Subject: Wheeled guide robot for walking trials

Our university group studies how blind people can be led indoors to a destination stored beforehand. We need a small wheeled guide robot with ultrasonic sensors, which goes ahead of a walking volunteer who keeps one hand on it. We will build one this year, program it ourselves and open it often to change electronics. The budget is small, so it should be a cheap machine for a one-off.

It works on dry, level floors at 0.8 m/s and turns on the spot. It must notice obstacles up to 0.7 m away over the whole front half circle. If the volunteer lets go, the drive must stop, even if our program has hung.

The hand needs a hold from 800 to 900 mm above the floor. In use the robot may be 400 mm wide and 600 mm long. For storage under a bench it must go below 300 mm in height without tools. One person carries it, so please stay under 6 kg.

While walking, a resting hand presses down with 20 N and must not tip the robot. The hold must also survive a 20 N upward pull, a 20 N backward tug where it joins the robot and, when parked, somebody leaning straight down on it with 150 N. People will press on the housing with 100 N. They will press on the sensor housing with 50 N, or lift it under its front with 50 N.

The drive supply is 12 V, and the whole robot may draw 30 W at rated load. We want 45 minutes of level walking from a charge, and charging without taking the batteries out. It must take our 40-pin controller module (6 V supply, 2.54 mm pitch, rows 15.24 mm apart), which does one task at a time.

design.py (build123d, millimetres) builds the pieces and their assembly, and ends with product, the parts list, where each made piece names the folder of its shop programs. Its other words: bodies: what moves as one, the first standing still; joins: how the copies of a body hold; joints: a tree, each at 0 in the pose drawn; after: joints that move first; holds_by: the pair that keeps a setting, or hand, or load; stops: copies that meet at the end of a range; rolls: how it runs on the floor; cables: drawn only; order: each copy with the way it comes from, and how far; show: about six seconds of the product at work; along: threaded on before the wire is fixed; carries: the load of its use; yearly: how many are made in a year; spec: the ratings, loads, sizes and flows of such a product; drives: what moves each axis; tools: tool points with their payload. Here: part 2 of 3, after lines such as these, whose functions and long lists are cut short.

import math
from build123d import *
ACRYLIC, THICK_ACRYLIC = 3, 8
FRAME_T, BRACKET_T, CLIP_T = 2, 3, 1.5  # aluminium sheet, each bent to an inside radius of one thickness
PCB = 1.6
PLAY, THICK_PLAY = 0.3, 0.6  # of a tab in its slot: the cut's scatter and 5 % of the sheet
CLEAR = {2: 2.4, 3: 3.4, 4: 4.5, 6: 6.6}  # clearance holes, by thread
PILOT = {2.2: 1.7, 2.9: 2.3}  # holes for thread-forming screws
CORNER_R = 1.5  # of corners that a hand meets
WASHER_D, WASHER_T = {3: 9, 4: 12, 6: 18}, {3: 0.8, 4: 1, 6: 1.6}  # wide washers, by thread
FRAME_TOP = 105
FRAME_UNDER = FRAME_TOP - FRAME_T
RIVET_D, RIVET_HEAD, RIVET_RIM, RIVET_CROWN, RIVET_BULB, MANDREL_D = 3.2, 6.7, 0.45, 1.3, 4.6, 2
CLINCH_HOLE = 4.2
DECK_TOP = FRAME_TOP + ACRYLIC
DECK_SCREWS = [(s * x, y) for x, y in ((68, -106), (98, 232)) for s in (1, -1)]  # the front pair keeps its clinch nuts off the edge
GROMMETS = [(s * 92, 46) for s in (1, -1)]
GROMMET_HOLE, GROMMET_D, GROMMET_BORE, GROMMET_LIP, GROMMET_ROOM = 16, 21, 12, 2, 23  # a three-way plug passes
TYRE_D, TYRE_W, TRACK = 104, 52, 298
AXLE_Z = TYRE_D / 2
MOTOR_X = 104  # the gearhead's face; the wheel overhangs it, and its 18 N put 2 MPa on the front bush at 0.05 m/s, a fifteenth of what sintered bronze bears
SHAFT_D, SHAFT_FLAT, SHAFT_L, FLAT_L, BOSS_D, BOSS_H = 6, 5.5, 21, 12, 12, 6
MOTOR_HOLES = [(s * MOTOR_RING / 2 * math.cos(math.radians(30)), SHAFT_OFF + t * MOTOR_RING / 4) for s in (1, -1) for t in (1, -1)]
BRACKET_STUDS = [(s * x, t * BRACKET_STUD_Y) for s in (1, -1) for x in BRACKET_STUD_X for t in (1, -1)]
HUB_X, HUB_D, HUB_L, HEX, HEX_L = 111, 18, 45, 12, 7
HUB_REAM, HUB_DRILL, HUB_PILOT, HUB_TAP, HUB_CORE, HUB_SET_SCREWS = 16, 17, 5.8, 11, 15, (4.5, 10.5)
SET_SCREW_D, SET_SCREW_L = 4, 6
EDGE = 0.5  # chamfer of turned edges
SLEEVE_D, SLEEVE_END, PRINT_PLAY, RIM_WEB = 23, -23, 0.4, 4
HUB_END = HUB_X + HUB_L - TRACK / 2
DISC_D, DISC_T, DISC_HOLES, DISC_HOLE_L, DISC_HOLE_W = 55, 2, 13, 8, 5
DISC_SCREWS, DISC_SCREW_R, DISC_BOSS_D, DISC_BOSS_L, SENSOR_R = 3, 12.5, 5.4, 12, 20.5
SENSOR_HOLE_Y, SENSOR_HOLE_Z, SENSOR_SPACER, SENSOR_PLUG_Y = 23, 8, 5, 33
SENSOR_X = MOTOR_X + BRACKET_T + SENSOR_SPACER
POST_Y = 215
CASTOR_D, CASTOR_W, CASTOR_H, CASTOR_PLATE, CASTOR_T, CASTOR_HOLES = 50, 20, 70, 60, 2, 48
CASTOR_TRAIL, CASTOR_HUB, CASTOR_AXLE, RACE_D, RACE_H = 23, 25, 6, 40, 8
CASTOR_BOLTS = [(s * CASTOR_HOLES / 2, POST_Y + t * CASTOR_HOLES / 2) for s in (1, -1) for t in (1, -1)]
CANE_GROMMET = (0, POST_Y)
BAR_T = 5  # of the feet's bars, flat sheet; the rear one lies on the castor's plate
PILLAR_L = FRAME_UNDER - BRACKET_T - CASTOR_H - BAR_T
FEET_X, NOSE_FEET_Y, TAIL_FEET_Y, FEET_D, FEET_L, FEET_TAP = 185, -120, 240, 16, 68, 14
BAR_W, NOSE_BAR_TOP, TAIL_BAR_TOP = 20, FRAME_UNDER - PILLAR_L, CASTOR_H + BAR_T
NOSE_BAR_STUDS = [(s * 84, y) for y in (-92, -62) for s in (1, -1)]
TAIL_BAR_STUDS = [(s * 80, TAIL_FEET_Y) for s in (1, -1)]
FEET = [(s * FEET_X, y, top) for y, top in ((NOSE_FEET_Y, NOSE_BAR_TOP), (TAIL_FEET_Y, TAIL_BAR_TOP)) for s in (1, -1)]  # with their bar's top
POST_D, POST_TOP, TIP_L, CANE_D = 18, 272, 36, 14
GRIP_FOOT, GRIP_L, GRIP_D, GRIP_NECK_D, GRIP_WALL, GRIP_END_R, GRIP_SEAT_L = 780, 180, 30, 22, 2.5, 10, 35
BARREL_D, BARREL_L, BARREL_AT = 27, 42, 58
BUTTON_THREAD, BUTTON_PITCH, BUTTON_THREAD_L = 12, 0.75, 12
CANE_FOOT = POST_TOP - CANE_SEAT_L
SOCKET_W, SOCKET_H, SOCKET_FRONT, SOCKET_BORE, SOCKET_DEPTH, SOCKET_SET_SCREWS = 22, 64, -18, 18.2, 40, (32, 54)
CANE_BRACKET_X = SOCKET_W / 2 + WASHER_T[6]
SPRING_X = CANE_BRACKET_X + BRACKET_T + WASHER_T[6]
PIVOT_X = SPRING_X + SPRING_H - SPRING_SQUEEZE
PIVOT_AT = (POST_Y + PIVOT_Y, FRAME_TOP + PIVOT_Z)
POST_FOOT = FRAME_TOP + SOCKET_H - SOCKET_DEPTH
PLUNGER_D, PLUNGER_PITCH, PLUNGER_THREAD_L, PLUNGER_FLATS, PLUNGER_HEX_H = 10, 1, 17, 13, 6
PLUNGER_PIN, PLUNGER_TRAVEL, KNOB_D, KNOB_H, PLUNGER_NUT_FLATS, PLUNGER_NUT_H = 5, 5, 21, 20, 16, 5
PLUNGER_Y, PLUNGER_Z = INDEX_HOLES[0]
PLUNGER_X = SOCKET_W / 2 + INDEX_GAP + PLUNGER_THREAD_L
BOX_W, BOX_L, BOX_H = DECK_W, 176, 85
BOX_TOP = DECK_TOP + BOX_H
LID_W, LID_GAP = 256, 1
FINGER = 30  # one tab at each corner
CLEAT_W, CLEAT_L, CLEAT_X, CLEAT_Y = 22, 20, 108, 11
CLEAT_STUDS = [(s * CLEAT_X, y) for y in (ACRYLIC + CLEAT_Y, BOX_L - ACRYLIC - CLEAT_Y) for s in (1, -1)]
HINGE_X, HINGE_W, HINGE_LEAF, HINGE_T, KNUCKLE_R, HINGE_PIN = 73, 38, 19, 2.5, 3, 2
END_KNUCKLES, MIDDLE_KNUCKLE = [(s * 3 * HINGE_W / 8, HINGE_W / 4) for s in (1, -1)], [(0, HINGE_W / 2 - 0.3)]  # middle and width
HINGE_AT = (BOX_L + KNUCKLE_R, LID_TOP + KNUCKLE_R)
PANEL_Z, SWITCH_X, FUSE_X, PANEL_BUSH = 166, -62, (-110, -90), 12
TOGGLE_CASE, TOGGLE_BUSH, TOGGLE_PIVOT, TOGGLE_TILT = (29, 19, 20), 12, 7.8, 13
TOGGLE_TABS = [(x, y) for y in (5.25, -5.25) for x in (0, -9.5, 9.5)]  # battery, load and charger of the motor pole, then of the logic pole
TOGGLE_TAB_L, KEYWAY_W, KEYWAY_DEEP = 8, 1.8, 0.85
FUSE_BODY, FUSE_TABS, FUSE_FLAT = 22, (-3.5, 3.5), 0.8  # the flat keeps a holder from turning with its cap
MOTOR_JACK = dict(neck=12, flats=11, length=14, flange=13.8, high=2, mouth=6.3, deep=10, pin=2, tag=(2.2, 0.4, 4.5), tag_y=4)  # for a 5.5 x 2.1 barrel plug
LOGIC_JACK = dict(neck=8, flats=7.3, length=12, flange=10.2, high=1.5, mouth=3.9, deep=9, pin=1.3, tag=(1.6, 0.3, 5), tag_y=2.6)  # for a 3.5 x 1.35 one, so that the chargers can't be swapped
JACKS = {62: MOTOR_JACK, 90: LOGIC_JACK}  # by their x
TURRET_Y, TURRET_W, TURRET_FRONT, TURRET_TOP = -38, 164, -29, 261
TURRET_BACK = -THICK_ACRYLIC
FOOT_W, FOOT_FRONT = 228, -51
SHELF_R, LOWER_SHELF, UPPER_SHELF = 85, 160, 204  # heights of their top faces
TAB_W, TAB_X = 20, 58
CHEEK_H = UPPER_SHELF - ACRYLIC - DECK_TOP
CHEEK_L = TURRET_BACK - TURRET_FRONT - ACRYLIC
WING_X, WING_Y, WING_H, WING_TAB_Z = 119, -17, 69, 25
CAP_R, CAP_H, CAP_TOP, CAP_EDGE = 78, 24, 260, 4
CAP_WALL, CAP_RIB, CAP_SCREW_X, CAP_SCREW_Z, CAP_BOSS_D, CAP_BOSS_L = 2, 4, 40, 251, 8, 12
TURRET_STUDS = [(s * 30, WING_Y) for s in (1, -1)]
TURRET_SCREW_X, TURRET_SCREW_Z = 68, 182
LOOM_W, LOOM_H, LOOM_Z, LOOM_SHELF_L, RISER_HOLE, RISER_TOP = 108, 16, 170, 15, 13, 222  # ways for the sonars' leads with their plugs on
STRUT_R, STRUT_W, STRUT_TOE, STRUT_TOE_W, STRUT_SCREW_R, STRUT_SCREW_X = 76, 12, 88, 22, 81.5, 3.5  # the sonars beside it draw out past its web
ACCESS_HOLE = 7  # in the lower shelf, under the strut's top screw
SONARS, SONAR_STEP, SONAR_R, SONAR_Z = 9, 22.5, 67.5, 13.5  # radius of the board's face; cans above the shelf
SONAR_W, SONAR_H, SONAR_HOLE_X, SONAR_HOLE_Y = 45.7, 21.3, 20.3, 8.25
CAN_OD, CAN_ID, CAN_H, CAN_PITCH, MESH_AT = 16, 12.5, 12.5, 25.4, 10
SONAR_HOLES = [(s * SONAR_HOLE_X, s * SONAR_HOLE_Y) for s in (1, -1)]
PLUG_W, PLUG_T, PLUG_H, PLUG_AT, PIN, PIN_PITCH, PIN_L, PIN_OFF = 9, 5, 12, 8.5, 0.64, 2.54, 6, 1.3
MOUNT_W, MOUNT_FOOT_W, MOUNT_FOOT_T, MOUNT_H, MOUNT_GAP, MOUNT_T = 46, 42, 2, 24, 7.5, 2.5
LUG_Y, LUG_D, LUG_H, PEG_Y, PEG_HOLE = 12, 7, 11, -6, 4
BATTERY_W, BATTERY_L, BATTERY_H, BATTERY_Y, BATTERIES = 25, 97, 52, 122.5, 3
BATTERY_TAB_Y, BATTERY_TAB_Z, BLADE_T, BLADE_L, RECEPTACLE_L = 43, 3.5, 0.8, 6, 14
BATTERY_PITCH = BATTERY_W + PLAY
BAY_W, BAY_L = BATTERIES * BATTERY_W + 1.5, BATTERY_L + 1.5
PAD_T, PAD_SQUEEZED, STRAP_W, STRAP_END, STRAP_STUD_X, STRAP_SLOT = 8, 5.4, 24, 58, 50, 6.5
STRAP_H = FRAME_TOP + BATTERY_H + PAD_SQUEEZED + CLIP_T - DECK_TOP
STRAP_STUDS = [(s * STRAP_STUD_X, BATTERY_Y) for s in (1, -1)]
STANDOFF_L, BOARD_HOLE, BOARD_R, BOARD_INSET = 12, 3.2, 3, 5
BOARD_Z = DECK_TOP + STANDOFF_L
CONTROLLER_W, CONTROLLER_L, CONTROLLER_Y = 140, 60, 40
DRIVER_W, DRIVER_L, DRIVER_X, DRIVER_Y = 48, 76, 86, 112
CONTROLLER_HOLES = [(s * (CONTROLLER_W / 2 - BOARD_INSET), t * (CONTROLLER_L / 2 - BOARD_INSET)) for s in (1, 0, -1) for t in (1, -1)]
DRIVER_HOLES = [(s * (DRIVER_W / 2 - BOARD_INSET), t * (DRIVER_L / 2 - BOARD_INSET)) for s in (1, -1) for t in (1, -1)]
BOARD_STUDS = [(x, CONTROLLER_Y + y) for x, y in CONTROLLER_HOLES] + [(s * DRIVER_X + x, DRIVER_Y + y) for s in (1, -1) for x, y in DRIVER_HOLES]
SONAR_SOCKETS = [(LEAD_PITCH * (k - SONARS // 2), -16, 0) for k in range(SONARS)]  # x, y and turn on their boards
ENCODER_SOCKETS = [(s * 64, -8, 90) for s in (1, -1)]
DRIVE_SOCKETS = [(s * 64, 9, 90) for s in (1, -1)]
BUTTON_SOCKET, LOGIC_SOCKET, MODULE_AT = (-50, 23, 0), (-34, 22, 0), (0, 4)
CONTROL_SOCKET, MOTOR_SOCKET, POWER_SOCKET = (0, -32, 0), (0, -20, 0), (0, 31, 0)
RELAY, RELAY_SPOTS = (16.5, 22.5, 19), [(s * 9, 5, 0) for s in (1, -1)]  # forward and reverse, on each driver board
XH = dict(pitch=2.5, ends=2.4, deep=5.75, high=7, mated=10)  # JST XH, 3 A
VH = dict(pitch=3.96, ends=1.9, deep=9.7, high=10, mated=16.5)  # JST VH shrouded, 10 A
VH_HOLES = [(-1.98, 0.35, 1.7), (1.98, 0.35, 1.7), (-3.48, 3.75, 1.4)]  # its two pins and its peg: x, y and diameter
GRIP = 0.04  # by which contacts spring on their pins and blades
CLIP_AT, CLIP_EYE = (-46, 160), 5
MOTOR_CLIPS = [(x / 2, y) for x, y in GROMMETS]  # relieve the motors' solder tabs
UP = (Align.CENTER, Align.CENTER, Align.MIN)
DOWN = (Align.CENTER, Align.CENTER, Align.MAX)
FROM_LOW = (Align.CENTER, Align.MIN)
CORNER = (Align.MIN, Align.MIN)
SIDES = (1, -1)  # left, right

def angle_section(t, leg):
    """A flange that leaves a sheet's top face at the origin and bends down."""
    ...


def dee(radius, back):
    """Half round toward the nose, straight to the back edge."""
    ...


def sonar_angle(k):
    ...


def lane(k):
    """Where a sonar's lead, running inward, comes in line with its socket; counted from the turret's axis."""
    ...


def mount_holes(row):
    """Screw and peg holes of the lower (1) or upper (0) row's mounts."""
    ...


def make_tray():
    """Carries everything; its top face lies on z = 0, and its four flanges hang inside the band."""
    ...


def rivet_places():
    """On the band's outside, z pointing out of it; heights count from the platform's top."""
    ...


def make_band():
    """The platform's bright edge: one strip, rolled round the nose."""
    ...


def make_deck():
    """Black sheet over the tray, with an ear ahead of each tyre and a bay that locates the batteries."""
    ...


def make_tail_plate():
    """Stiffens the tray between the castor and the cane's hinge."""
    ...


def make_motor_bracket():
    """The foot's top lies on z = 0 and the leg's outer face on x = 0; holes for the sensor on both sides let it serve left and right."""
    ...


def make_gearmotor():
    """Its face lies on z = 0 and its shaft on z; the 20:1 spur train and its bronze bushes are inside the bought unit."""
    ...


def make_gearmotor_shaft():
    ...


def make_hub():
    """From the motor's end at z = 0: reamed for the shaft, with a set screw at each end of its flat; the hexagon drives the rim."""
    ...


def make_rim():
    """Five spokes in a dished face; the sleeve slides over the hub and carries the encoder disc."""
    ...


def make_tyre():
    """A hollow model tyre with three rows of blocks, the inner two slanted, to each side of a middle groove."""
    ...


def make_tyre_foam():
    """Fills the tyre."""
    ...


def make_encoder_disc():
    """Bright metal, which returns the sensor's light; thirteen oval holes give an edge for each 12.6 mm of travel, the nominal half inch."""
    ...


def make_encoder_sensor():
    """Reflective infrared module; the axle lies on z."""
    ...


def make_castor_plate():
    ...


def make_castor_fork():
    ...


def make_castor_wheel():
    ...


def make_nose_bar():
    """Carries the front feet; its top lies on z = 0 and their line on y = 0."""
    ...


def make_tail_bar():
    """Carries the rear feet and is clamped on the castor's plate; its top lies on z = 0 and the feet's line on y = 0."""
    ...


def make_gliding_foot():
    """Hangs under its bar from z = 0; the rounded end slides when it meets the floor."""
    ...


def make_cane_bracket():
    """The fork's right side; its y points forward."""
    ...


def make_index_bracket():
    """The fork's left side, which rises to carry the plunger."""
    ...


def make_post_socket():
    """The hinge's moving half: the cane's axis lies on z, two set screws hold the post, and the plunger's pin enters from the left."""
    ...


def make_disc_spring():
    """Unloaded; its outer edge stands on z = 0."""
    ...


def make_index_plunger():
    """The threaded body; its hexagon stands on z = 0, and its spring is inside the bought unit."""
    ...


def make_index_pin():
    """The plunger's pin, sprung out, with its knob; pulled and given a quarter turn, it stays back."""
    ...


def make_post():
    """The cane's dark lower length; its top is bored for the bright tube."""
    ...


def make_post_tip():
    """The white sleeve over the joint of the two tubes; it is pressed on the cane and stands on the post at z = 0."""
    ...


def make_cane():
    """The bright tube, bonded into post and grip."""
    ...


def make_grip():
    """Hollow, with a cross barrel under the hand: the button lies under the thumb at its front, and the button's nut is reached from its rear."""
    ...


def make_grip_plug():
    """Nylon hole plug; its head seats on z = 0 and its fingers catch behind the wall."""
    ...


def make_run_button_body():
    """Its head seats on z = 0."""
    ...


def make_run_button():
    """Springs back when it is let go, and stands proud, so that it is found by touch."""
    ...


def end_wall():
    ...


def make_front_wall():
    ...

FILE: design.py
def make_rear_wall():
    """Carries the main switch on a key, and the fuse holders and charging sockets on flats."""
    with BuildPart() as wall:
        with BuildSketch():
            add(end_wall())
            with Locations(*[(x, PANEL_Z - DECK_TOP) for x in (SWITCH_X, *FUSE_X)]):
                Circle((PANEL_BUSH + PLAY) / 2, mode=Mode.SUBTRACT)
            for places, width, deep in (([SWITCH_X], KEYWAY_W - PLAY, KEYWAY_DEEP), (FUSE_X, PANEL_BUSH, FUSE_FLAT)):
                with Locations(*[(x, PANEL_Z - DECK_TOP - (PANEL_BUSH + PLAY) / 2 + deep) for x in places]):
                    Rectangle(width, 2 * deep, align=(Align.CENTER, Align.MAX))
            for x, jack in JACKS.items():
                with BuildSketch(mode=Mode.SUBTRACT), Locations((x, PANEL_Z - DECK_TOP)):
                    Circle((jack["neck"] + PLAY) / 2)
                    Rectangle(2 * jack["neck"], jack["flats"] + PLAY, mode=Mode.INTERSECT)
        extrude(amount=ACRYLIC)
    return wall.part


def make_side_wall():
    with BuildPart() as wall:
        with BuildSketch():
            Rectangle(BOX_L - 2 * ACRYLIC, BOX_H, align=FROM_LOW)
            with Locations((0, BOX_H / 2)):
                Rectangle(BOX_L, FINGER)
        extrude(amount=ACRYLIC)
    return wall.part


def make_cleat():
    """Cemented into a lower corner of the box, which it holds down; its hole lies on z."""
    with BuildPart() as cleat:
        with BuildSketch() as outline:
            with Locations((BOX_W / 2 - ACRYLIC - CLEAT_X - CLEAT_W, -CLEAT_Y)):
                Rectangle(CLEAT_W, CLEAT_L, align=CORNER)
            fillet(outline.vertices().group_by(Axis.X)[0].sort_by(Axis.Y)[-1], 6)
        extrude(amount=THICK_ACRYLIC / 2, both=True)
        Hole(CLEAR[4] / 2)
    return cleat.part


def make_lid():
    with BuildPart() as lid:
        with BuildSketch():
            RectangleRounded(LID_W, BOX_L - LID_GAP, CORNER_R, align=FROM_LOW)
        extrude(amount=ACRYLIC)
    return lid.part


def hinge_leaf(way, own, others):
    """A leaf that runs the given way from the pin on z; knuckles are (middle, width)."""
    with BuildPart() as leaf:
        with Locations((HINGE_T / 2 - KNUCKLE_R, -HINGE_LEAF / 2, 0) if way == "down" else (-HINGE_LEAF / 2, HINGE_T / 2 - KNUCKLE_R, 0)):
            Box(*((HINGE_T, HINGE_LEAF) if way == "down" else (HINGE_LEAF, HINGE_T)), HINGE_W)
        for at, width in own:
            with Locations((0, 0, at)):
                Cylinder(KNUCKLE_R, width)
        for at, width in others:
            with Locations((0, 0, at)):
                Box(2 * KNUCKLE_R + 0.6, 2 * KNUCKLE_R + 0.6, width + 0.3, mode=Mode.SUBTRACT)
        if way == "down":
            Cylinder(HINGE_PIN / 2, HINGE_W)
        else:
            Cylinder(HINGE_PIN / 2 + 0.05, HINGE_W, mode=Mode.SUBTRACT)
    return leaf.part


def make_hinge_wall_leaf():
    return hinge_leaf("down", END_KNUCKLES, MIDDLE_KNUCKLE)


def make_hinge_lid_leaf():
    return hinge_leaf("forward", MIDDLE_KNUCKLE, END_KNUCKLES)


# ---------------------------------------------------------------- turret


def make_turret_foot():
    """The white strip on the deck; its tongue is the floor of the turret's cable duct."""
    with BuildPart() as foot:
        with BuildSketch():
            with Locations((0, FOOT_FRONT)):
                RectangleRounded(FOOT_W, TURRET_FRONT - FOOT_FRONT, CORNER_R, align=FROM_LOW)
                Rectangle(TURRET_W, TURRET_FRONT + ACRYLIC - FOOT_FRONT, align=FROM_LOW)
                Rectangle(TURRET_W - 2 * ACRYLIC, TURRET_BACK - FOOT_FRONT, align=FROM_LOW)
            with Locations(*[(s * TAB_X, TURRET_FRONT + ACRYLIC / 2) for s in SIDES]):
                Rectangle(TAB_W + PLAY, ACRYLIC + PLAY, mode=Mode.SUBTRACT)
        extrude(amount=ACRYLIC)
        with Locations(*TURRET_STUDS):
            Hole(CLEAR[4] / 2)
    return foot.part


def make_turret_front():
    """The white upright: tabbed into foot and upper shelf, slotted for the lower shelf."""
    height = UPPER_SHELF - DECK_TOP
    with BuildPart() as front:
        with BuildSketch():
            with Locations((0, ACRYLIC)):
                Rectangle(TURRET_W, height - 2 * ACRYLIC, align=FROM_LOW)
            with GridLocations(2 * TAB_X, 0, 2, 1):
                Rectangle(TAB_W, height, align=FROM_LOW)
            with Locations(*[(s * TAB_X, LOWER_SHELF - DECK_TOP - ACRYLIC / 2 + PLAY / 2) for s in SIDES]):
                Rectangle(TAB_W + PLAY, ACRYLIC + PLAY, mode=Mode.SUBTRACT)
        extrude(amount=ACRYLIC)
    return front.part


def make_turret_cheek():
    """Closes the duct's side; x counts rearward from the back plate's face."""
    with BuildPart() as cheek:
        with BuildSketch():
            Rectangle(CHEEK_L, CHEEK_H, align=(Align.MAX, Align.MIN))
            with Locations((0, CHEEK_H / 2)):
                Rectangle(2 * THICK_ACRYLIC, FINGER)
            with Locations((WING_Y - TURRET_BACK, WING_TAB_Z)):
                Rectangle(THICK_ACRYLIC + THICK_PLAY, TAB_W + PLAY, mode=Mode.SUBTRACT)
        extrude(amount=ACRYLIC)
    return cheek.part


def make_turret_back():
    with BuildPart() as back:
        with BuildSketch() as outline:
            Rectangle(TURRET_W, TURRET_TOP - DECK_TOP, align=FROM_LOW)
            fillet(outline.vertices().group_by(Axis.Y)[-1], CORNER_R)
            with Locations(*[(s * TURRET_W / 2, CHEEK_H / 2) for s in SIDES]):
                Rectangle(2 * ACRYLIC, FINGER + PLAY, mode=Mode.SUBTRACT)
            with Locations((0, LOOM_Z - DECK_TOP)):
                RectangleRounded(LOOM_W, LOOM_H, 3, mode=Mode.SUBTRACT)
        extrude(amount=THICK_ACRYLIC)
        with Locations(*[(s * TURRET_SCREW_X, TURRET_SCREW_Z - DECK_TOP) for s in SIDES]):
            Hole(4 / 2)  # M4
        with Locations(*[(s * CAP_SCREW_X, CAP_SCREW_Z - DECK_TOP) for s in SIDES]):
            Hole(CLEAR[3] / 2)
    return back.part


def make_wing():
    """The clear plate beside the turret; x counts outward from the cheek."""
    with BuildPart() as wing:
        with BuildSketch() as outline:
            Rectangle(WING_X - TURRET_W / 2, WING_H, align=CORNER)
            fillet(outline.vertices().group_by(Axis.X)[-1], 1)
            with Locations((0, WING_TAB_Z)):
                Rectangle(2 * ACRYLIC, TAB_W)
        extrude(amount=THICK_ACRYLIC / 2, both=True)
    return wing.part


def make_lower_shelf():
    """The turret's axis lies on z, the top face on z = 0."""
    back = TURRET_FRONT - TURRET_Y
    with BuildPart() as shelf:
        with BuildSketch():
            add(dee(SHELF_R, back))
            with Locations(*[(s * TAB_X, back) for s in SIDES]):
                Rectangle(TAB_W, ACRYLIC, align=FROM_LOW)
            add(mount_holes(1), mode=Mode.SUBTRACT)
            with Locations(*[(s * STRUT_SCREW_X, -STRUT_SCREW_R) for s in SIDES]):
                Circle(CLEAR[2] / 2, mode=Mode.SUBTRACT)
            with Locations((0, LUG_Y - SONAR_R)):
                Circle(ACCESS_HOLE / 2, mode=Mode.SUBTRACT)
        extrude(amount=-ACRYLIC)
    return shelf.part


def make_upper_shelf():
    back = TURRET_BACK - TURRET_Y
    with BuildPart() as shelf:
        with BuildSketch():
            add(dee(SHELF_R, back))
            add(mount_holes(0), mode=Mode.SUBTRACT)
            with Locations(*[lane(k) for k in range(1, SONARS, 2)]):  # the lower row's leads rise here
                Circle(RISER_HOLE / 2, mode=Mode.SUBTRACT)
            with Locations(*[(s * TAB_X, TURRET_FRONT - TURRET_Y + ACRYLIC / 2) for s in SIDES]):
                Rectangle(TAB_W + PLAY, ACRYLIC + PLAY, mode=Mode.SUBTRACT)
            with Locations((0, back)):
                RectangleRounded(LOOM_W, 2 * LOOM_SHELF_L, 3, mode=Mode.SUBTRACT)
        extrude(amount=-ACRYLIC)
    return shelf.part


def make_shelf_strut():
    """Ties the shelves' noses together: its toe lies on z = 0, its web's back on y = 0."""
    t, height = CLIP_T, UPPER_SHELF - ACRYLIC - LOWER_SHELF
    heel, toe, screw = -2 * t, STRUT_R - STRUT_TOE, STRUT_R - SONAR_R + LUG_Y
    with BuildPart() as strut:
        extrude(Plane((0, t, height), (0, -1, 0), (-1, 0, 0)) * angle_section(t, height / 2), amount=STRUT_W / 2, both=True)
        extrude(Plane((0, heel, 0), (0, 1, 0), (-1, 0, 0)) * angle_section(t, height / 2), amount=STRUT_W / 2, both=True)
        with BuildSketch() as foot:
            Polygon((-STRUT_W / 2, heel), (-STRUT_TOE_W / 2, toe), (STRUT_TOE_W / 2, toe), (STRUT_W / 2, heel), align=None)
            fillet(foot.vertices().group_by(Axis.Y)[0], 1.5)
            with Locations(*[(s * STRUT_SCREW_X, STRUT_R - STRUT_SCREW_R) for s in SIDES]):
                Circle(CLEAR[2] / 2, mode=Mode.SUBTRACT)
        extrude(amount=t)
        with BuildSketch(Plane.XY.offset(height)):
            with Locations((0, t)):
                Rectangle(STRUT_W, screw - t, align=FROM_LOW)
            with Locations((0, screw)):
                Circle(STRUT_W / 2)
                Circle(CLEAR[3] / 2, mode=Mode.SUBTRACT)
        extrude(amount=-t)
    return strut.part


def make_cap():
    """The white D-shaped cover, open below; its rim lies on z = 0."""
    back = TURRET_BACK - TURRET_Y
    screws = [Location((s * CAP_SCREW_X, back, CAP_SCREW_Z - CAP_TOP + CAP_H), (90, 0, 0)) for s in SIDES]
    with BuildPart() as room:
        extrude(dee(CAP_R - CAP_WALL, back - CAP_WALL), amount=CAP_H - CAP_WALL)
        fillet(room.edges().group_by(Axis.Z)[-1].sort_by(Axis.Y)[:-1], CAP_EDGE - CAP_WALL)
    with BuildPart() as cap:
        extrude(dee(CAP_R, back), amount=CAP_H)
        fillet(cap.edges().group_by(Axis.Z)[-1].sort_by(Axis.Y)[:-1], CAP_EDGE)
        add(room.part, mode=Mode.SUBTRACT)
        with Locations(*screws):
            Cylinder(CAP_BOSS_D / 2, CAP_BOSS_L, align=UP)
            Box(CAP_RIB, CAP_TOP - CAP_SCREW_Z - CAP_WALL / 2, CAP_BOSS_L, align=(Align.CENTER, Align.MIN, Align.MIN))  # rib to the roof
            Cylinder(PILOT[2.9] / 2, CAP_BOSS_L - 2, align=UP, mode=Mode.SUBTRACT)
    return cap.part


def make_sonar_mount():
    """Stands on the shelf with the sonar's face on y = 0; a peg and one screw from below hold it."""
    back = MOUNT_GAP + MOUNT_T
    with BuildPart() as mount:
        with Locations((0, back, 0)):
            Box(MOUNT_FOOT_W, back + CAN_H, MOUNT_FOOT_T, align=(Align.CENTER, Align.MAX, Align.MIN))
            Box(MOUNT_W, MOUNT_T, MOUNT_H + 0.5, align=(Align.CENTER, Align.MAX, Align.MIN))
            Box(LUG_D, LUG_Y - back, LUG_H, align=(Align.CENTER, Align.MIN, Align.MIN))
        with Locations((0, LUG_Y, 0)):
            Cylinder(LUG_D / 2, LUG_H, align=UP)
            Cylinder(PILOT[2.9] / 2, LUG_H, align=UP, mode=Mode.SUBTRACT)
        with Locations((0, PEG_Y, 0)):
            Cylinder((PEG_HOLE - PRINT_PLAY) / 2, ACRYLIC - 0.5, align=DOWN)
        chamfer(mount.edges().group_by(Axis.Z)[0], EDGE)
        with Locations(*[Location((x, back, SONAR_Z + y), (90, 0, 0)) for x, y in SONAR_HOLES]):
            Cylinder(2.5, back - PCB, align=UP)
            Cylinder(PILOT[2.2] / 2, back, align=UP, mode=Mode.SUBTRACT)
    return mount.part


def make_sonar_board():
    """Its face lies on z = 0, with three pins standing up from the middle of its top edge."""
    with BuildPart() as board:
        Box(SONAR_W, SONAR_H, PCB, align=DOWN)
        with Locations(*SONAR_HOLES):
            Hole(CLEAR[2] / 2)
        with Locations((0, 0, -PCB)), GridLocations(12, 0, 3, 1):
            Box(5, 9, 1.6, align=DOWN)  # amplifier, timer and driver
        Box(2, 3, 1, align=UP)  # activity lamp
        with Locations((0, PLUG_AT, 0)):
            Box(3 * PIN_PITCH, PIN_PITCH, PIN_PITCH, align=(Align.CENTER, Align.MAX, Align.MIN))
            with Locations((0, 0, PIN_OFF)), GridLocations(PIN_PITCH, 0, 3, 1):
                Box(PIN, PIN_L, PIN, align=(Align.CENTER, Align.MIN, Align.CENTER))
    return board.part


def make_sonar_can():
    with BuildPart() as can:
        Cylinder(CAN_OD / 2, CAN_H, align=UP)
        fillet(can.edges().sort_by(Axis.Z)[-1], 0.7)
        with Locations((0, 0, CAN_H)):
            Hole(CAN_ID / 2, CAN_H - MESH_AT)
    return can.part


def make_sonar_mesh():
    with BuildPart() as mesh:
        Cylinder(CAN_ID / 2, 0.8, align=UP)
    return mesh.part


def make_sonar_plug():
    """White three-way housing; it stands on y = 0 and lies against the board, so that it goes on one way only. Its lead leaves backward."""
    with BuildPart() as plug:
        Box(PLUG_W, PLUG_H, PLUG_T, align=(Align.CENTER, Align.MIN, Align.MIN))
        with Locations((0, 0, PIN_OFF)), GridLocations(PIN_PITCH, 0, 3, 1):
            Box(PIN - GRIP, PIN_L + 1, PIN - GRIP, align=(Align.CENTER, Align.MIN, Align.CENTER), mode=Mode.SUBTRACT)
        with Locations((0, PLUG_H - 3.5, PLUG_T)), GridLocations(PIN_PITCH, 0, 3, 1):
            Box(1.3, 3.5, 2, mode=Mode.SUBTRACT)  # slots for the wires
    return plug.part


# ---------------------------------------------------------------- supply and boards


def make_battery():
    """Stands on z = 0 with its plus tab toward +y; both blades point to its middle."""
    with BuildPart() as battery:
        with BuildSketch():
            RectangleRounded(BATTERY_W, BATTERY_L, 2)
        extrude(amount=BATTERY_H)
        with Locations((0, 0, BATTERY_H)), PolarLocations(BATTERY_TAB_Y, 2, 90):
            Box(BLADE_T, 4.8, BATTERY_TAB_Z + BLADE_T / 2, align=(Align.MIN, Align.CENTER, Align.MIN))
            with Locations((0, 0, BATTERY_TAB_Z)):
                Box(BLADE_L, 4.8, BLADE_T, align=(Align.MAX, Align.CENTER, Align.CENTER))
    return battery.part


def make_battery_strap():
    """A hat section over all three batteries; its feet lie on z = 0."""
    t, half = CLIP_T, BAY_W / 2
    with BuildPart() as strap:
        for s in SIDES:
            extrude(Plane((s * (half - t), 0, STRAP_H), (s, 0, 0), (0, -s, 0)) * angle_section(t, STRAP_H / 2), amount=STRAP_W / 2, both=True)
            extrude(Plane((s * (half + 2 * t), 0, 0), (-s, 0, 0), (0, -s, 0)) * angle_section(t, STRAP_H / 2), amount=STRAP_W / 2, both=True)
        with Locations((0, 0, STRAP_H)):
            Box(BAY_W - 2 * t, STRAP_W, t, align=DOWN)
        with BuildSketch():
            RectangleRounded(2 * STRAP_END, STRAP_W, 4)
            Rectangle(BAY_W + 4 * t, STRAP_W, mode=Mode.SUBTRACT)
            with GridLocations(2 * STRAP_STUD_X, 0, 2, 1):  # slots take up the scatter of four bends
                SlotOverall(STRAP_SLOT, CLEAR[4], mode=Mode.SUBTRACT)
        extrude(amount=t)
    return strap.part


def make_battery_pad():
    """Foam under the strap, which squeezes it by a third."""
    with BuildPart() as pad:
        with BuildSketch():
            RectangleRounded(BAY_W - 5, STRAP_W - 2, 2)
        extrude(amount=-PAD_T)
    return pad.part


def bare_board(width, length, holes, power):
    with BuildPart() as board:
        with BuildSketch():
            RectangleRounded(width, length, BOARD_R)
        extrude(amount=PCB)
        with Locations(*holes):
            Hole(BOARD_HOLE / 2)
        for x, y, d in VH_HOLES:
            with Locations((power[0] + x, power[1] + y)):
                Hole(d / 2)
    return board.part


def make_controller_board():
    return bare_board(CONTROLLER_W, CONTROLLER_L, CONTROLLER_HOLES, LOGIC_SOCKET)


def make_driver_board():
    return bare_board(DRIVER_W, DRIVER_L, DRIVER_HOLES, POWER_SOCKET)


def make_relay():
    with BuildPart() as relay:
        Box(*RELAY, align=UP)
        chamfer(relay.edges().group_by(Axis.Z)[-1], EDGE)
    return relay.part


def make_controller_module():
    """Processor and program memory on a small board in a 40-pin socket, 2.54 mm pitch, rows 15.24 apart."""
    with BuildPart() as module:
        Box(20 * PIN_PITCH, 17.8, 4, align=UP)
        with Locations((0, 0, 4)):
            with GridLocations(0, 6 * PIN_PITCH, 1, 2):
                Box(20 * PIN_PITCH, PIN_PITCH, 2.5, align=UP)
            with Locations((0, 0, 2.5)):
                Box(53, 17.8, PCB, align=UP)
            with Locations((0, 0, 2.5 + PCB)):
                Box(9, 9, 1.4, align=UP)
                with GridLocations(34, 0, 2, 1):
                    Box(5, 4, 1.6, align=UP)
    return module.part


def socket(ways, pitch, ends, deep, high, mated):
    """Upright shrouded header with a key slot in one wall."""
    width = ways * pitch + ends
    with BuildPart() as header:
        Box(width, deep, high, align=UP)
        with Locations((0, 0, 2)):
            Box(width - 1.6, deep - 1.6, high, align=UP, mode=Mode.SUBTRACT)
            Box(1.5, deep, high, align=(Align.CENTER, Align.MAX, Align.MIN), mode=Mode.SUBTRACT)
    return header.part


def plug(ways, pitch, ends, deep, high, mated):
    """Crimp housing as it sits in its header, with a key rib and a grip."""
    width = ways * pitch + ends
    with BuildPart() as housing:
        with Locations((0, 0, 2)):
            Box(width - 1.6 + GRIP, deep - 1.6 + GRIP, mated - 2, align=UP)
            Box(1.2, deep / 2, high - 2, align=(Align.CENTER, Align.MAX, Align.MIN))
        with Locations((0, 0, mated)):
            Box(width, deep, 1, align=DOWN)
    return housing.part


def receptacle(blade, length):
    """Insulated push-on receptacle: its mouth lies on z = 0, its wire leaves along z."""
    with BuildPart() as sleeve:
        with BuildSketch():
            RectangleRounded(blade + 2, 3, 1)
        extrude(amount=RECEPTACLE_L)
        Box(blade, BLADE_T - GRIP, length + 1, align=UP, mode=Mode.SUBTRACT)
    return sleeve.part


def make_main_switch():
    """Two-pole changeover toggle: run, or off and charge. Its case seats behind the wall at z = 0."""
    with BuildPart() as switch:
        Box(*TOGGLE_CASE, align=DOWN)
        chamfer(switch.edges().group_by(Axis.Z)[0], 1)
        Cylinder(PANEL_BUSH / 2, TOGGLE_BUSH, align=UP)
        with Locations((0, PANEL_BUSH / 2, 0)):
            Box(KEYWAY_W, 2 * KEYWAY_DEEP, TOGGLE_BUSH, align=UP, mode=Mode.SUBTRACT)
        with Locations((0, 0, 3)):
            Cylinder(4.37, TOGGLE_BUSH, align=UP, mode=Mode.SUBTRACT)
        with Locations(*[(x, y, -TOGGLE_CASE[2]) for x, y in TOGGLE_TABS]):
            Box(BLADE_T, 6.3, TOGGLE_TAB_L, align=DOWN)
    return switch.part


def make_main_switch_lever():
    with BuildPart() as lever:
        Sphere(4.32)
        Cone(2, 3, 18.7, align=UP)
        with Locations((0, 0, 18.7)):
            Sphere(3)
    return lever.part


def make_fuse_holder():
    """For a 5 x 20 fuse, with its slotted cap; the collar seats on the wall's outside at z = 0."""
    with BuildPart() as holder:
        Cylinder(7.5, 2.5, align=UP)
        Cylinder(5.5, 9, align=UP)
        with Locations((0, 0, 9)):
            Box(8, 1.2, 3, mode=Mode.SUBTRACT)
        Cylinder(PANEL_BUSH / 2, 10, align=DOWN)
        with Locations((0, PANEL_BUSH / 2, 0)):
            Box(PANEL_BUSH, 2 * FUSE_FLAT, 10, align=DOWN, mode=Mode.SUBTRACT)
        Cylinder(5, FUSE_BODY, align=DOWN)
        with Locations(*[(0, y, -FUSE_BODY) for y in FUSE_TABS]):
            Box(4.8, BLADE_T, BLADE_L, align=DOWN)
    return holder.part


def charge_socket(neck, flats, length, flange, high, mouth, deep, pin, tag, tag_y):
    """Barrel socket, centre plus; its flange seats on the wall's outside at z = 0."""
    with BuildPart() as jack:
        Cylinder(neck / 2, length, align=DOWN)
        Box(neck, flats, length, align=DOWN, mode=Mode.INTERSECT)
        Cylinder(flange / 2, high, align=UP)
        chamfer(jack.edges().sort_by(Axis.Z)[-1], EDGE)
        with Locations((0, 0, high - deep)):
            Cylinder(mouth / 2, deep, align=UP, mode=Mode.SUBTRACT)
            Cylinder(pin / 2, deep - 1, align=UP)
        with Locations((0, 0, -length)), GridLocations(0, tag_y, 1, 3):  # sleeve, pin and an idle switch tag
            Box(*tag, align=DOWN)
    return jack.part


def make_grommet():
    with BuildPart() as grommet:
        with Locations((0, 0, GROMMET_LIP / 2), (0, 0, -FRAME_T - GROMMET_LIP / 2)):
            Cylinder(GROMMET_D / 2, GROMMET_LIP)
        fillet(grommet.edges(), 0.4 * GROMMET_LIP)
        Cylinder(GROMMET_HOLE / 2, FRAME_T, align=DOWN)
        Hole(GROMMET_BORE / 2)
        fillet(grommet.edges().filter_by(GeomType.CIRCLE).filter_by(lambda e: abs(e.radius - GROMMET_BORE / 2) < 0.01), 0.2 * GROMMET_LIP)
    return grommet.part


def make_cable_clip():
    """Self-adhesive; it hangs under z = 0 with its eye along y."""
    with BuildPart() as clip:
        Box(16, 16, 1.5, align=DOWN)
        Box(8, 5, 9, align=DOWN)
        with Locations(Location((0, 0, -CLIP_EYE), (90, 0, 0))):
            Cylinder(2.2, 5, mode=Mode.SUBTRACT)
    return clip.part


# ---------------------------------------------------------------- fasteners


def pan_screw(d, length, head, high, point=0):
    """Cross recess; a thread-forming screw has a point."""
    with BuildPart() as screw:
        Cylinder(head / 2, high, align=UP)
        fillet(screw.edges().sort_by(Axis.Z)[-1], 0.55 * high)
        Cylinder(d / 2, length - point, align=DOWN)
        if point:
            with Locations((0, 0, point - length)):
                Cone(0.1 * d, d / 2, point, align=DOWN)
        with Locations((0, 0, high)), PolarLocations(0, 2, 0, 180):
            Box(0.5 * head, 0.12 * head, high, mode=Mode.SUBTRACT)
    return screw.part


def socket_screw(d, length, head, high, key, button=False):
    with BuildPart() as screw:
        Cylinder(head / 2, high, align=UP)
        fillet(screw.edges().sort_by(Axis.Z)[-1], 0.85 * high if button else 0.1 * d)
        Cylinder(d / 2, length, align=DOWN)
        with BuildSketch(Plane.XY.offset(high)):
            RegularPolygon(key / 2, 6, major_radius=False)
        extrude(amount=-0.6 * high, mode=Mode.SUBTRACT)
    return screw.part


def make_set_screw():
    with BuildPart() as screw:
        Cylinder(SET_SCREW_D / 2, SET_SCREW_L, align=DOWN)
        chamfer(screw.edges().sort_by(Axis.Z)[0], 0.45)
        with BuildSketch():
            RegularPolygon(1, 6, major_radius=False)
        extrude(amount=-2.3, mode=Mode.SUBTRACT)
    return screw.part


def stud(d, length):
    """Self-clinching, flush with the sheet's far face at z = 0."""
    with BuildPart() as pin:
        Cylinder(d / 2, length, align=UP)
        chamfer(pin.edges().sort_by(Axis.Z)[-1], 0.12 * d)
    return pin.part


def hexagon(d, flats, length):
    """A nut or standoff, threaded through."""
    with BuildPart() as nut:
        Cylinder(0.58 * flats, length, align=UP)
        chamfer(nut.edges().filter_by(GeomType.CIRCLE), 0.06 * flats)
        with BuildSketch():
            RegularPolygon(flats / 2, 6, major_radius=False)
        extrude(amount=length, mode=Mode.INTERSECT)
        Hole(d / 2)
    return nut.part


def make_flange_nut():
    with BuildPart() as nut:
        add(hexagon(4, 7, 4.6))
        Cylinder(5, 1, align=UP)
        Hole(4 / 2)
    return nut.part


def make_lock_nut():
    """Smooth flange and nylon ring, for the studs that clamp acrylic."""
    with BuildPart() as nut:
        add(make_flange_nut())
        Cylinder(3.3, 5.9, align=UP)
        fillet(nut.edges().sort_by(Axis.Z)[-1], 0.6)
        Hole(4 / 2)
    return nut.part


def make_pivot_nut():
    with BuildPart() as nut:
        add(hexagon(6, 10, 5.2))
        Cylinder(4.7, 7, align=UP)  # nylon ring
        fillet(nut.edges().sort_by(Axis.Z)[-1], 0.7)
        Hole(6 / 2)
    return nut.part


def washer(d, bore):
    with BuildPart() as ring:
        Cylinder(WASHER_D[d] / 2, WASHER_T[d], align=UP)
        Hole(bore / 2)
    return ring.part


def make_clinch_nut():
    with BuildPart() as nut:
        Cylinder(6.3 / 2, 1.5, align=UP)
        Cylinder(CLINCH_HOLE / 2, 0.9, align=DOWN)
        Hole(3 / 2)
    return nut.part


def make_sensor_spacer():
    with BuildPart() as spacer:
        Cylinder(3, SENSOR_SPACER, align=UP)
        Hole(BOARD_HOLE / 2)
    return spacer.part


def make_rivet():
    """3.2 mm blind rivet, as set through band and flange."""
    bore, back = MANDREL_D / 2, -2 * FRAME_T
    with BuildPart() as rivet:
        with BuildSketch(Plane.XZ):
            with BuildLine():
                Polyline((RIVET_HEAD / 2, RIVET_RIM), (RIVET_HEAD / 2, 0), (RIVET_D / 2, 0), (RIVET_D / 2, back))
                Spline((RIVET_D / 2, back), (RIVET_BULB / 2, back - 0.4 * RIVET_D), (0.54 * RIVET_D, back - RIVET_D), tangents=((1, 0), (-0.2, -1)))  # swollen by the mandrel
                Polyline((0.54 * RIVET_D, back - RIVET_D), (bore, back - RIVET_D), (bore, RIVET_CROWN))
                ThreePointArc((bore, RIVET_CROWN), (0.32 * RIVET_HEAD, RIVET_RIM + 0.72 * (RIVET_CROWN - RIVET_RIM)), (RIVET_HEAD / 2, RIVET_RIM))
            make_face()
        revolve(axis=Axis.Z)
    return rivet.part


def make_rivet_mandrel():
    top, tail = 0.3 * RIVET_CROWN, -2 * FRAME_T - RIVET_D
    with BuildPart() as mandrel:
        with Locations((0, 0, tail)):
            Cylinder(MANDREL_D / 2, top - tail, align=UP)  # broken off inside the head
            Cylinder(0.46 * RIVET_D, 0.4 * RIVET_D, align=DOWN)
        fillet(mandrel.edges().group_by(Axis.Z)[0], 0.25 * RIVET_D)
    return mandrel.part


# ---------------------------------------------------------------- places


def at(spot, z):
    return Pos(spot[0], spot[1], z)


def under(spot, z):
    """Upside down."""
    return Location((spot[0], spot[1], z), (180, 0, 0))


def across(y, z=DECK_TOP, x=0):
    """Upright, z pointing forward."""
    return Location((x, y, z), (90, 0, 0))


def rearward(x, y, z):
    return Location((x, y, z), (-90, 0, 0))


def lengthwise(x, y):
    """Upright, x pointing rearward and z to the left."""
    return Plane((x, y, DECK_TOP), (0, 1, 0), (1, 0, 0)).location


def on_motor(s, x):
    """On the axle, z outward and y up."""
    return Plane((s * x, 0, AXLE_Z), (0, s, 0), (s, 0, 0)).location


def on_axle(s, x):
    """On the axle, z outward and y forward."""
    return Plane((s * x, 0, AXLE_Z), (0, 0, s), (s, 0, 0)).location


def on_pivot(s, x):
    """On the cane's hinge, z outward."""
    return Plane((s * x, *PIVOT_AT), (0, 1, 0), (s, 0, 0)).location


def on_plunger(x):
    """On the lock's axis, z outward."""
    return Plane((x, POST_Y + PLUNGER_Y, FRAME_TOP + PLUNGER_Z), (0, 1, 0), (1, 0, 0)).location


def on_sensor(s):
    return Plane((s * SENSOR_X, 0, AXLE_Z), (0, 1, 0), (s, 0, 0)).location


def shelf_top(k):
    return LOWER_SHELF if k % 2 else UPPER_SHELF


def on_mount(k):
    return Location((0, TURRET_Y, shelf_top(k)), (0, 0, sonar_angle(k))) * Pos(0, -SONAR_R, 0)


def on_sonar(k):
    return on_mount(k) * Location((0, 0, SONAR_Z), (90, 0, 0))


def on_board(x, y, spot):
    return Location((x + spot[0], y + spot[1], BOARD_Z + PCB), (0, 0, spot[2]))


def on_battery(k):
    """From the right: the controller's battery, then the two that lie in series, the last one turned round."""
    return Location(((k - 1) * BATTERY_PITCH, BATTERY_Y, FRAME_TOP), (0, 0, 180 * (k == 2)))


ALL = range(SONARS)
SWITCH_AT = rearward(SWITCH_X, BOX_L - ACRYLIC, PANEL_Z)
FUSES_AT = [rearward(x, BOX_L, PANEL_Z) for x in FUSE_X]
JACKS_AT = [rearward(x, BOX_L, PANEL_Z) for x in JACKS]
BUTTON_AT = across(POST_Y - BARREL_L / 2, GRIP_FOOT + BARREL_AT)
SENSOR_SOCKETS = [on_sensor(s) * Location((SENSOR_PLUG_Y, 0, 0), (180, 0, 90)) for s in SIDES]
TWO_WAY = [on_board(s * DRIVER_X, DRIVER_Y, MOTOR_SOCKET) for s in SIDES] + [on_board(0, CONTROLLER_Y, BUTTON_SOCKET)]
THREE_WAY = [on_board(0, CONTROLLER_Y, spot) for spot in SONAR_SOCKETS + ENCODER_SOCKETS]
SEVEN_WAY = [on_board(s * DRIVER_X, DRIVER_Y, CONTROL_SOCKET) for s in SIDES] + [on_board(0, CONTROLLER_Y, spot) for spot in DRIVE_SOCKETS]
POWER_WAY = [on_board(s * DRIVER_X, DRIVER_Y, POWER_SOCKET) for s in SIDES] + [on_board(0, CONTROLLER_Y, LOGIC_SOCKET)]
BATTERY_TABS = [on_battery(k) * Location((0, s * (BATTERY_TAB_Y - 0.5), BATTERY_H + BATTERY_TAB_Z), (s * 90, 0, 0)) for k in range(BATTERIES) for s in (1, -1)]  # plus, minus
HOLDER_TABS = [place * under((0, y), -FUSE_BODY) for place in FUSES_AT for y in FUSE_TABS]
SWITCH_TABS = [SWITCH_AT * under(spot, -TOGGLE_CASE[2]) * Rot(Z=90) for spot in TOGGLE_TABS]
NUTS = [under(spot, FRAME_UNDER - BRACKET_T) for spot in BRACKET_STUDS] + [at(spot, DECK_TOP + CLIP_T) for spot in STRAP_STUDS]
LOCK_NUTS = [at(spot, DECK_TOP + THICK_ACRYLIC) for spot in CLEAT_STUDS] + [at(spot, DECK_TOP + ACRYLIC) for spot in TURRET_STUDS]

if __name__ == "__main__":
    bracket, motor, shaft, hub, rim, tyre, foam, disc = make_motor_bracket(), make_gearmotor(), make_gearmotor_shaft(), make_hub(), make_rim(), make_tyre(), make_tyre_foam(), make_encoder_disc()
    sensor, spacer, side_wall, cleat, cheek, wing = make_encoder_sensor(), make_sensor_spacer(), make_side_wall(), make_cleat(), make_turret_cheek(), make_wing()
    mount, sonar, can, mesh, sonar_plug = make_sonar_mount(), make_sonar_board(), make_sonar_can(), make_sonar_mesh(), make_sonar_plug()
    wall_leaf, lid_leaf, battery, driver, holder, grommet = make_hinge_wall_leaf(), make_hinge_lid_leaf(), make_battery(), make_driver_board(), make_fuse_holder(), make_grommet()
    rivet, mandrel, clinch_nut, flange_nut, set_screw = make_rivet(), make_rivet_mandrel(), make_clinch_nut(), make_flange_nut(), make_set_screw()
    board_stud, short_stud, turret_stud, cleat_stud = stud(3, 10), stud(4, 12), stud(4, 15), stud(4, 20)
    standoff, pillar, panel_nut, strut_nut = hexagon(3, 5.5, STANDOFF_L), hexagon(6, 10, PILLAR_L), hexagon(12, 14, 2.5), hexagon(2, 4, 1.6)
    pan_m3x6, pan_m3x10, pan_m2x6 = pan_screw(3, 6, 5.6, 2.4), pan_screw(3, 10, 5.6, 2.4), pan_screw(2, 6, 4, 1.6)
    small_tapping, mount_tapping, cap_tapping = pan_screw(2.2, 9.5, 4.2, 1.8, 1.8), pan_screw(2.9, 13, 5.5, 2.4, 2.3), pan_screw(2.9, 16, 5.5, 2.4, 2.3)
    deck_screw, button_m4x12 = socket_screw(3, 8, 5.7, 1.65, 2, True), socket_screw(4, 12, 7.6, 2.2, 2.5, True)
    deck_washer, turret_washer, lock_nut, clip = washer(3, 3.2), washer(4, 4.3), make_lock_nut(), make_cable_clip()
    castor_screw, socket_bolt = socket_screw(6, 16, 10.5, 3.3, 4, True), socket_screw(6, 20, 10.5, 3.3, 4, True)
    bar_pillar, gliding_foot, relay = hexagon(4, 7, PILLAR_L), make_gliding_foot(), make_relay()
    pivot_washer, disc_spring = washer(6, 6.4), make_disc_spring()
    socket2, socket3, socket7, power_socket = socket(2, **XH), socket(3, **XH), socket(7, **XH), socket(2, **VH)
    plug2, plug3, plug7, power_plug = plug(2, **XH), plug(3, **XH), plug(7, **XH), plug(2, **VH)
    narrow_receptacle, wide_receptacle = receptacle(4.8, BLADE_L), receptacle(6.3, TOGGLE_TAB_L)
    castor_at = Pos(0, POST_Y, CASTOR_H)
    hinges_at = [Plane((s * HINGE_X, *HINGE_AT), (0, 1, 0), (1, 0, 0)).location for s in SIDES]
    cans_at = [on_sonar(k) * Pos(s * CAN_PITCH / 2, 0, 0) for k in ALL for s in SIDES]
    assembly = Compound(children=[
        Location((0, 0, FRAME_TOP)) * make_tray(),  # Tray-1
        Location((0, 0, FRAME_TOP)) * make_band(),  # Band-1
        *[Pos(0, 0, FRAME_TOP) * place * rivet for place in rivet_places()],  # Rivet
        *[Pos(0, 0, FRAME_TOP) * place * mandrel for place in rivet_places()],  # Rivet mandrel
        *[at(spot, FRAME_UNDER) * board_stud for spot in BOARD_STUDS],  # Board stud
        *[under(spot, FRAME_TOP) * short_stud for spot in BRACKET_STUDS],  # Short stud
        *[at(spot, FRAME_UNDER) * short_stud for spot in STRAP_STUDS],  # Short stud
        *[under(spot, FRAME_TOP) * short_stud for spot in NOSE_BAR_STUDS + TAIL_BAR_STUDS],  # Short stud
        *[at(spot, FRAME_UNDER) * turret_stud for spot in TURRET_STUDS],  # Turret stud
        *[at(spot, FRAME_UNDER) * cleat_stud for spot in CLEAT_STUDS],  # Cleat stud
        *[under(spot, FRAME_UNDER) * clinch_nut for spot in DECK_SCREWS],  # Clinch nut
        *[place * flange_nut for place in NUTS],  # Flange nut
        *[place * lock_nut for place in LOCK_NUTS],  # Lock nut
        *[at(spot, FRAME_TOP) * grommet for spot in [*GROMMETS, CANE_GROMMET]],  # Grommet
        at(CLIP_AT, FRAME_UNDER) * clip,  # Cable clip-1
        *[at(spot, FRAME_UNDER) * Rot(Z=90) * clip for spot in MOTOR_CLIPS],  # Cable clip
        Location((0, 0, FRAME_TOP)) * make_deck(),  # Deck-1
        *[at(spot, DECK_TOP) * deck_washer for spot in DECK_SCREWS],  # Deck washer
        *[at(spot, DECK_TOP + WASHER_T[3]) * deck_screw for spot in DECK_SCREWS],  # Deck screw
        *[Location((s * (MOTOR_X + BRACKET_T), 0, FRAME_UNDER), (0, 0, 90 - 90 * s)) * bracket for s in SIDES],  # Motor bracket
        *[on_motor(s, MOTOR_X) * motor for s in SIDES],  # Gearmotor
        *[on_axle(s, MOTOR_X) * shaft for s in SIDES],  # Gearmotor shaft
        *[on_motor(s, MOTOR_X) * at(spot, BRACKET_T) * pan_m3x6 for s in SIDES for spot in MOTOR_HOLES],  # Motor screw
        *[on_sensor(s) * sensor for s in SIDES],  # Encoder sensor
        *[place * socket3 for place in SENSOR_SOCKETS],  # Encoder socket
        *[on_sensor(s) * Pos(SENSOR_HOLE_Y, t * SENSOR_HOLE_Z, -SENSOR_SPACER) * spacer for s in SIDES for t in SIDES],  # Sensor spacer
        *[on_sensor(s) * Pos(SENSOR_HOLE_Y, t * SENSOR_HOLE_Z, PCB) * pan_m3x10 for s in SIDES for t in SIDES],  # Sensor screw
        *[on_axle(s, HUB_X) * hub for s in SIDES],  # Hub
        *[on_axle(s, HUB_X) * rearward(0, SHAFT_FLAT - SHAFT_D / 2 + SET_SCREW_L, z) * set_screw for s in SIDES for z in HUB_SET_SCREWS],  # Set screw
        *[on_axle(s, TRACK / 2) * rim for s in SIDES],  # Rim
        *[on_axle(s, TRACK / 2) * tyre for s in SIDES],  # Tyre
        *[on_axle(s, TRACK / 2) * foam for s in SIDES],  # Tyre foam
        *[on_axle(s, TRACK / 2 + SLEEVE_END) * disc for s in SIDES],  # Encoder disc
        *[on_axle(s, TRACK / 2 + SLEEVE_END) * Rot(Z=360 * k / DISC_SCREWS) * under((DISC_SCREW_R, 0), -DISC_T) * small_tapping for s in SIDES for k in range(DISC_SCREWS)],  # Disc screw
        *[on_axle(s, TRACK / 2 + HUB_END + RIM_WEB) * button_m4x12 for s in SIDES],  # Wheel screw
        Location((0, POST_Y, FRAME_UNDER - BRACKET_T)) * make_tail_plate(),  # Tail plate-1
        *[at(spot, TAIL_BAR_TOP) * pillar for spot in CASTOR_BOLTS],  # Castor pillar
        *[at(spot, NOSE_BAR_TOP) * bar_pillar for spot in NOSE_BAR_STUDS],  # Bar pillar
        *[at(spot, TAIL_BAR_TOP) * bar_pillar for spot in TAIL_BAR_STUDS],  # Bar pillar
        Location((0, NOSE_FEET_Y, NOSE_BAR_TOP)) * make_nose_bar(),  # Nose bar-1
        Location((0, TAIL_FEET_Y, TAIL_BAR_TOP)) * make_tail_bar(),  # Tail bar-1
        *[under(spot, NOSE_BAR_TOP - BAR_T) * button_m4x12 for spot in NOSE_BAR_STUDS],  # Bar screw
        *[under(spot, TAIL_BAR_TOP - BAR_T) * button_m4x12 for spot in TAIL_BAR_STUDS],  # Bar screw
        *[at(spot, spot[2] - BAR_T) * gliding_foot for spot in FEET],  # Gliding foot
        *[at(spot, spot[2]) * castor_screw for spot in FEET],  # Foot screw
        *[under(spot, CASTOR_H - CASTOR_T) * castor_screw for spot in CASTOR_BOLTS],  # Castor screw
        castor_at * make_castor_plate(),  # Castor plate-1
        castor_at * make_castor_fork(),  # Castor fork-1
        Location((0, POST_Y + CASTOR_TRAIL, CASTOR_D / 2), (0, 90, 0)) * make_castor_wheel(),  # Castor wheel-1
        Location((CANE_BRACKET_X, POST_Y, FRAME_TOP)) * make_index_bracket(),  # Index bracket-1
        Location((-CANE_BRACKET_X, POST_Y, FRAME_TOP), (0, 0, 180)) * make_cane_bracket(),  # Cane bracket-1
        *[at(spot, FRAME_TOP + BRACKET_T) * socket_bolt for spot in CASTOR_BOLTS],  # Socket bolt
        Location((0, POST_Y, FRAME_TOP)) * make_post_socket(),  # Post socket-1
        *[on_pivot(s, SOCKET_W / 2) * pivot_washer for s in SIDES],  # Friction washer
        *[on_pivot(s, CANE_BRACKET_X + BRACKET_T) * pivot_washer for s in SIDES],  # Pivot washer
        *[on_pivot(s, SPRING_X) * disc_spring for s in SIDES],  # Disc spring
        on_pivot(1, PIVOT_X) * socket_screw(6, 45, 10, 6, 5),  # Pivot bolt-1
        on_pivot(-1, PIVOT_X) * make_pivot_nut(),  # Pivot nut-1
        on_plunger(PLUNGER_X) * make_index_plunger(),  # Index plunger-1
        on_plunger(PLUNGER_X) * make_index_pin(),  # Index pin-1
        on_plunger(CANE_BRACKET_X + BRACKET_T) * hexagon(PLUNGER_D, PLUNGER_NUT_FLATS, PLUNGER_NUT_H),  # Plunger nut-1
        *[across(POST_Y - POST_D / 2 - SET_SCREW_L, FRAME_TOP + z) * set_screw for z in SOCKET_SET_SCREWS],  # Set screw
        Location((0, POST_Y, POST_FOOT)) * make_post(),  # Post-1
        Location((0, POST_Y, POST_TOP)) * make_post_tip(),  # Post tip-1
        Location((0, POST_Y, CANE_FOOT)) * make_cane(),  # Cane-1
        Location((0, POST_Y, GRIP_FOOT)) * make_grip(),  # Grip-1
        rearward(0, POST_Y + BARREL_L / 2, GRIP_FOOT + BARREL_AT) * make_grip_plug(),  # Grip plug-1
        BUTTON_AT * make_run_button_body(),  # Run button body-1
        BUTTON_AT * make_run_button(),  # Run button-1
        BUTTON_AT * under((0, 0), -GRIP_WALL) * hexagon(BUTTON_THREAD, 14, 3),  # Button nut-1
        across(ACRYLIC) * make_front_wall(),  # Front wall-1
        across(BOX_L) * make_rear_wall(),  # Rear wall-1
        *[lengthwise(x, BOX_L / 2) * side_wall for x in (BOX_W / 2 - ACRYLIC, -BOX_W / 2)],  # Side wall
        *[Location((x, y, DECK_TOP + THICK_ACRYLIC / 2), (180 * (y > BOX_L / 2), 180 * (x < 0), 0)) * cleat for x, y in CLEAT_STUDS],  # Cleat
        Location((0, LID_GAP, BOX_TOP)) * make_lid(),  # Lid-1
        *[place * wall_leaf for place in hinges_at],  # Hinge wall leaf
        *[place * lid_leaf for place in hinges_at],  # Hinge lid leaf
        SWITCH_AT * make_main_switch(),  # Main switch-1
        SWITCH_AT * Location((0, 0, TOGGLE_PIVOT), (0, -TOGGLE_TILT, 0)) * make_main_switch_lever(),  # Main switch lever-1
        *[place * holder for place in FUSES_AT],  # Fuse holder
        SWITCH_AT * Pos(0, 0, ACRYLIC) * panel_nut,  # Panel nut-1
        JACKS_AT[0] * charge_socket(**MOTOR_JACK),  # Motor charge socket-1
        JACKS_AT[1] * charge_socket(**LOGIC_JACK),  # Logic charge socket-1
        *[place * under((0, 0), -ACRYLIC) * panel_nut for place in FUSES_AT + JACKS_AT[:1]],  # Panel nut
        JACKS_AT[1] * under((0, 0), -ACRYLIC) * hexagon(LOGIC_JACK["neck"], 10, 2),  # Small panel nut-1
        Location((0, 0, DECK_TOP)) * make_turret_foot(),  # Turret foot-1
        across(TURRET_FRONT + ACRYLIC) * make_turret_front(),  # Turret front-1
        across(0) * make_turret_back(),  # Turret back-1
        *[lengthwise(x, TURRET_BACK) * cheek for x in (TURRET_W / 2 - ACRYLIC, -TURRET_W / 2)],  # Turret cheek
        *[across(WING_Y, x=s * TURRET_W / 2) * Rot(Y=90 - 90 * s) * wing for s in SIDES],  # Wing
        *[rearward(s * TURRET_SCREW_X, ACRYLIC, TURRET_SCREW_Z) * turret_washer for s in SIDES],  # Turret washer
        *[rearward(s * TURRET_SCREW_X, ACRYLIC + WASHER_T[4], TURRET_SCREW_Z) * button_m4x12 for s in SIDES],  # Turret screw
        Location((0, TURRET_Y, LOWER_SHELF)) * make_lower_shelf(),  # Lower shelf-1
        Location((0, TURRET_Y, UPPER_SHELF)) * make_upper_shelf(),  # Upper shelf-1
        Location((0, TURRET_Y - STRUT_R, LOWER_SHELF)) * make_shelf_strut(),  # Shelf strut-1
        *[under((s * STRUT_SCREW_X, TURRET_Y - STRUT_SCREW_R), LOWER_SHELF - ACRYLIC) * pan_m2x6 for s in SIDES],  # Strut screw
        *[Location((s * STRUT_SCREW_X, TURRET_Y - STRUT_SCREW_R, LOWER_SHELF + CLIP_T)) * strut_nut for s in SIDES],  # Strut nut
        *[on_mount(k) * mount for k in ALL],  # Sonar mount
        *[on_mount(k) * under((0, LUG_Y), -ACRYLIC - CLIP_T * (sonar_angle(k) == 0)) * mount_tapping for k in ALL],  # Mount screw
        *[on_sonar(k) * sonar for k in ALL],  # Sonar board
        *[place * can for place in cans_at],  # Sonar can
        *[place * Pos(0, 0, MESH_AT) * mesh for place in cans_at],  # Sonar mesh
        *[on_sonar(k) * at(spot, 0) * small_tapping for k in ALL for spot in SONAR_HOLES],  # Sonar screw
        *[on_sonar(k) * Pos(0, PLUG_AT, 0) * sonar_plug for k in ALL],  # Sonar plug
        Location((0, TURRET_Y, CAP_TOP - CAP_H)) * make_cap(),  # Cap-1
        *[rearward(s * CAP_SCREW_X, 0, CAP_SCREW_Z) * cap_tapping for s in SIDES],  # Cap screw
        *[on_battery(k) * battery for k in range(BATTERIES)],  # Battery
        Location((0, BATTERY_Y, DECK_TOP)) * make_battery_strap(),  # Battery strap-1
        Location((0, BATTERY_Y, DECK_TOP + STRAP_H - CLIP_T)) * make_battery_pad(),  # Battery pad-1
        *[at(spot, DECK_TOP) * standoff for spot in BOARD_STUDS],  # Standoff
        *[at(spot, BOARD_Z + PCB) * pan_m3x6 for spot in BOARD_STUDS],  # Board screw
        Location((0, CONTROLLER_Y, BOARD_Z)) * make_controller_board(),  # Controller board-1
        on_board(0, CONTROLLER_Y, (*MODULE_AT, 0)) * make_controller_module(),  # Controller module-1
        *[Location((s * DRIVER_X, DRIVER_Y, BOARD_Z)) * driver for s in SIDES],  # Driver board
        *[on_board(s * DRIVER_X, DRIVER_Y, spot) * relay for s in SIDES for spot in RELAY_SPOTS],  # Relay
        *[place * socket2 for place in TWO_WAY],  # Two-way socket
        *[place * socket3 for place in THREE_WAY],  # Three-way socket
        *[place * socket7 for place in SEVEN_WAY],  # Seven-way socket
        *[place * power_socket for place in POWER_WAY],  # Power socket
        *[place * plug2 for place in TWO_WAY],  # Two-way plug
        *[place * plug3 for place in THREE_WAY + SENSOR_SOCKETS],  # Three-way plug
        *[place * plug7 for place in SEVEN_WAY],  # Seven-way plug
        *[place * power_plug for place in POWER_WAY],  # Power plug
        *[place * narrow_receptacle for place in BATTERY_TABS + HOLDER_TABS],  # Narrow receptacle
        *[place * wide_receptacle for place in SWITCH_TABS],  # Wide receptacle
    ])


# ---------------------------------------------------------------- loom


def end(place, z, x=0, y=0):
    return (place * Pos(x, y, z)).position
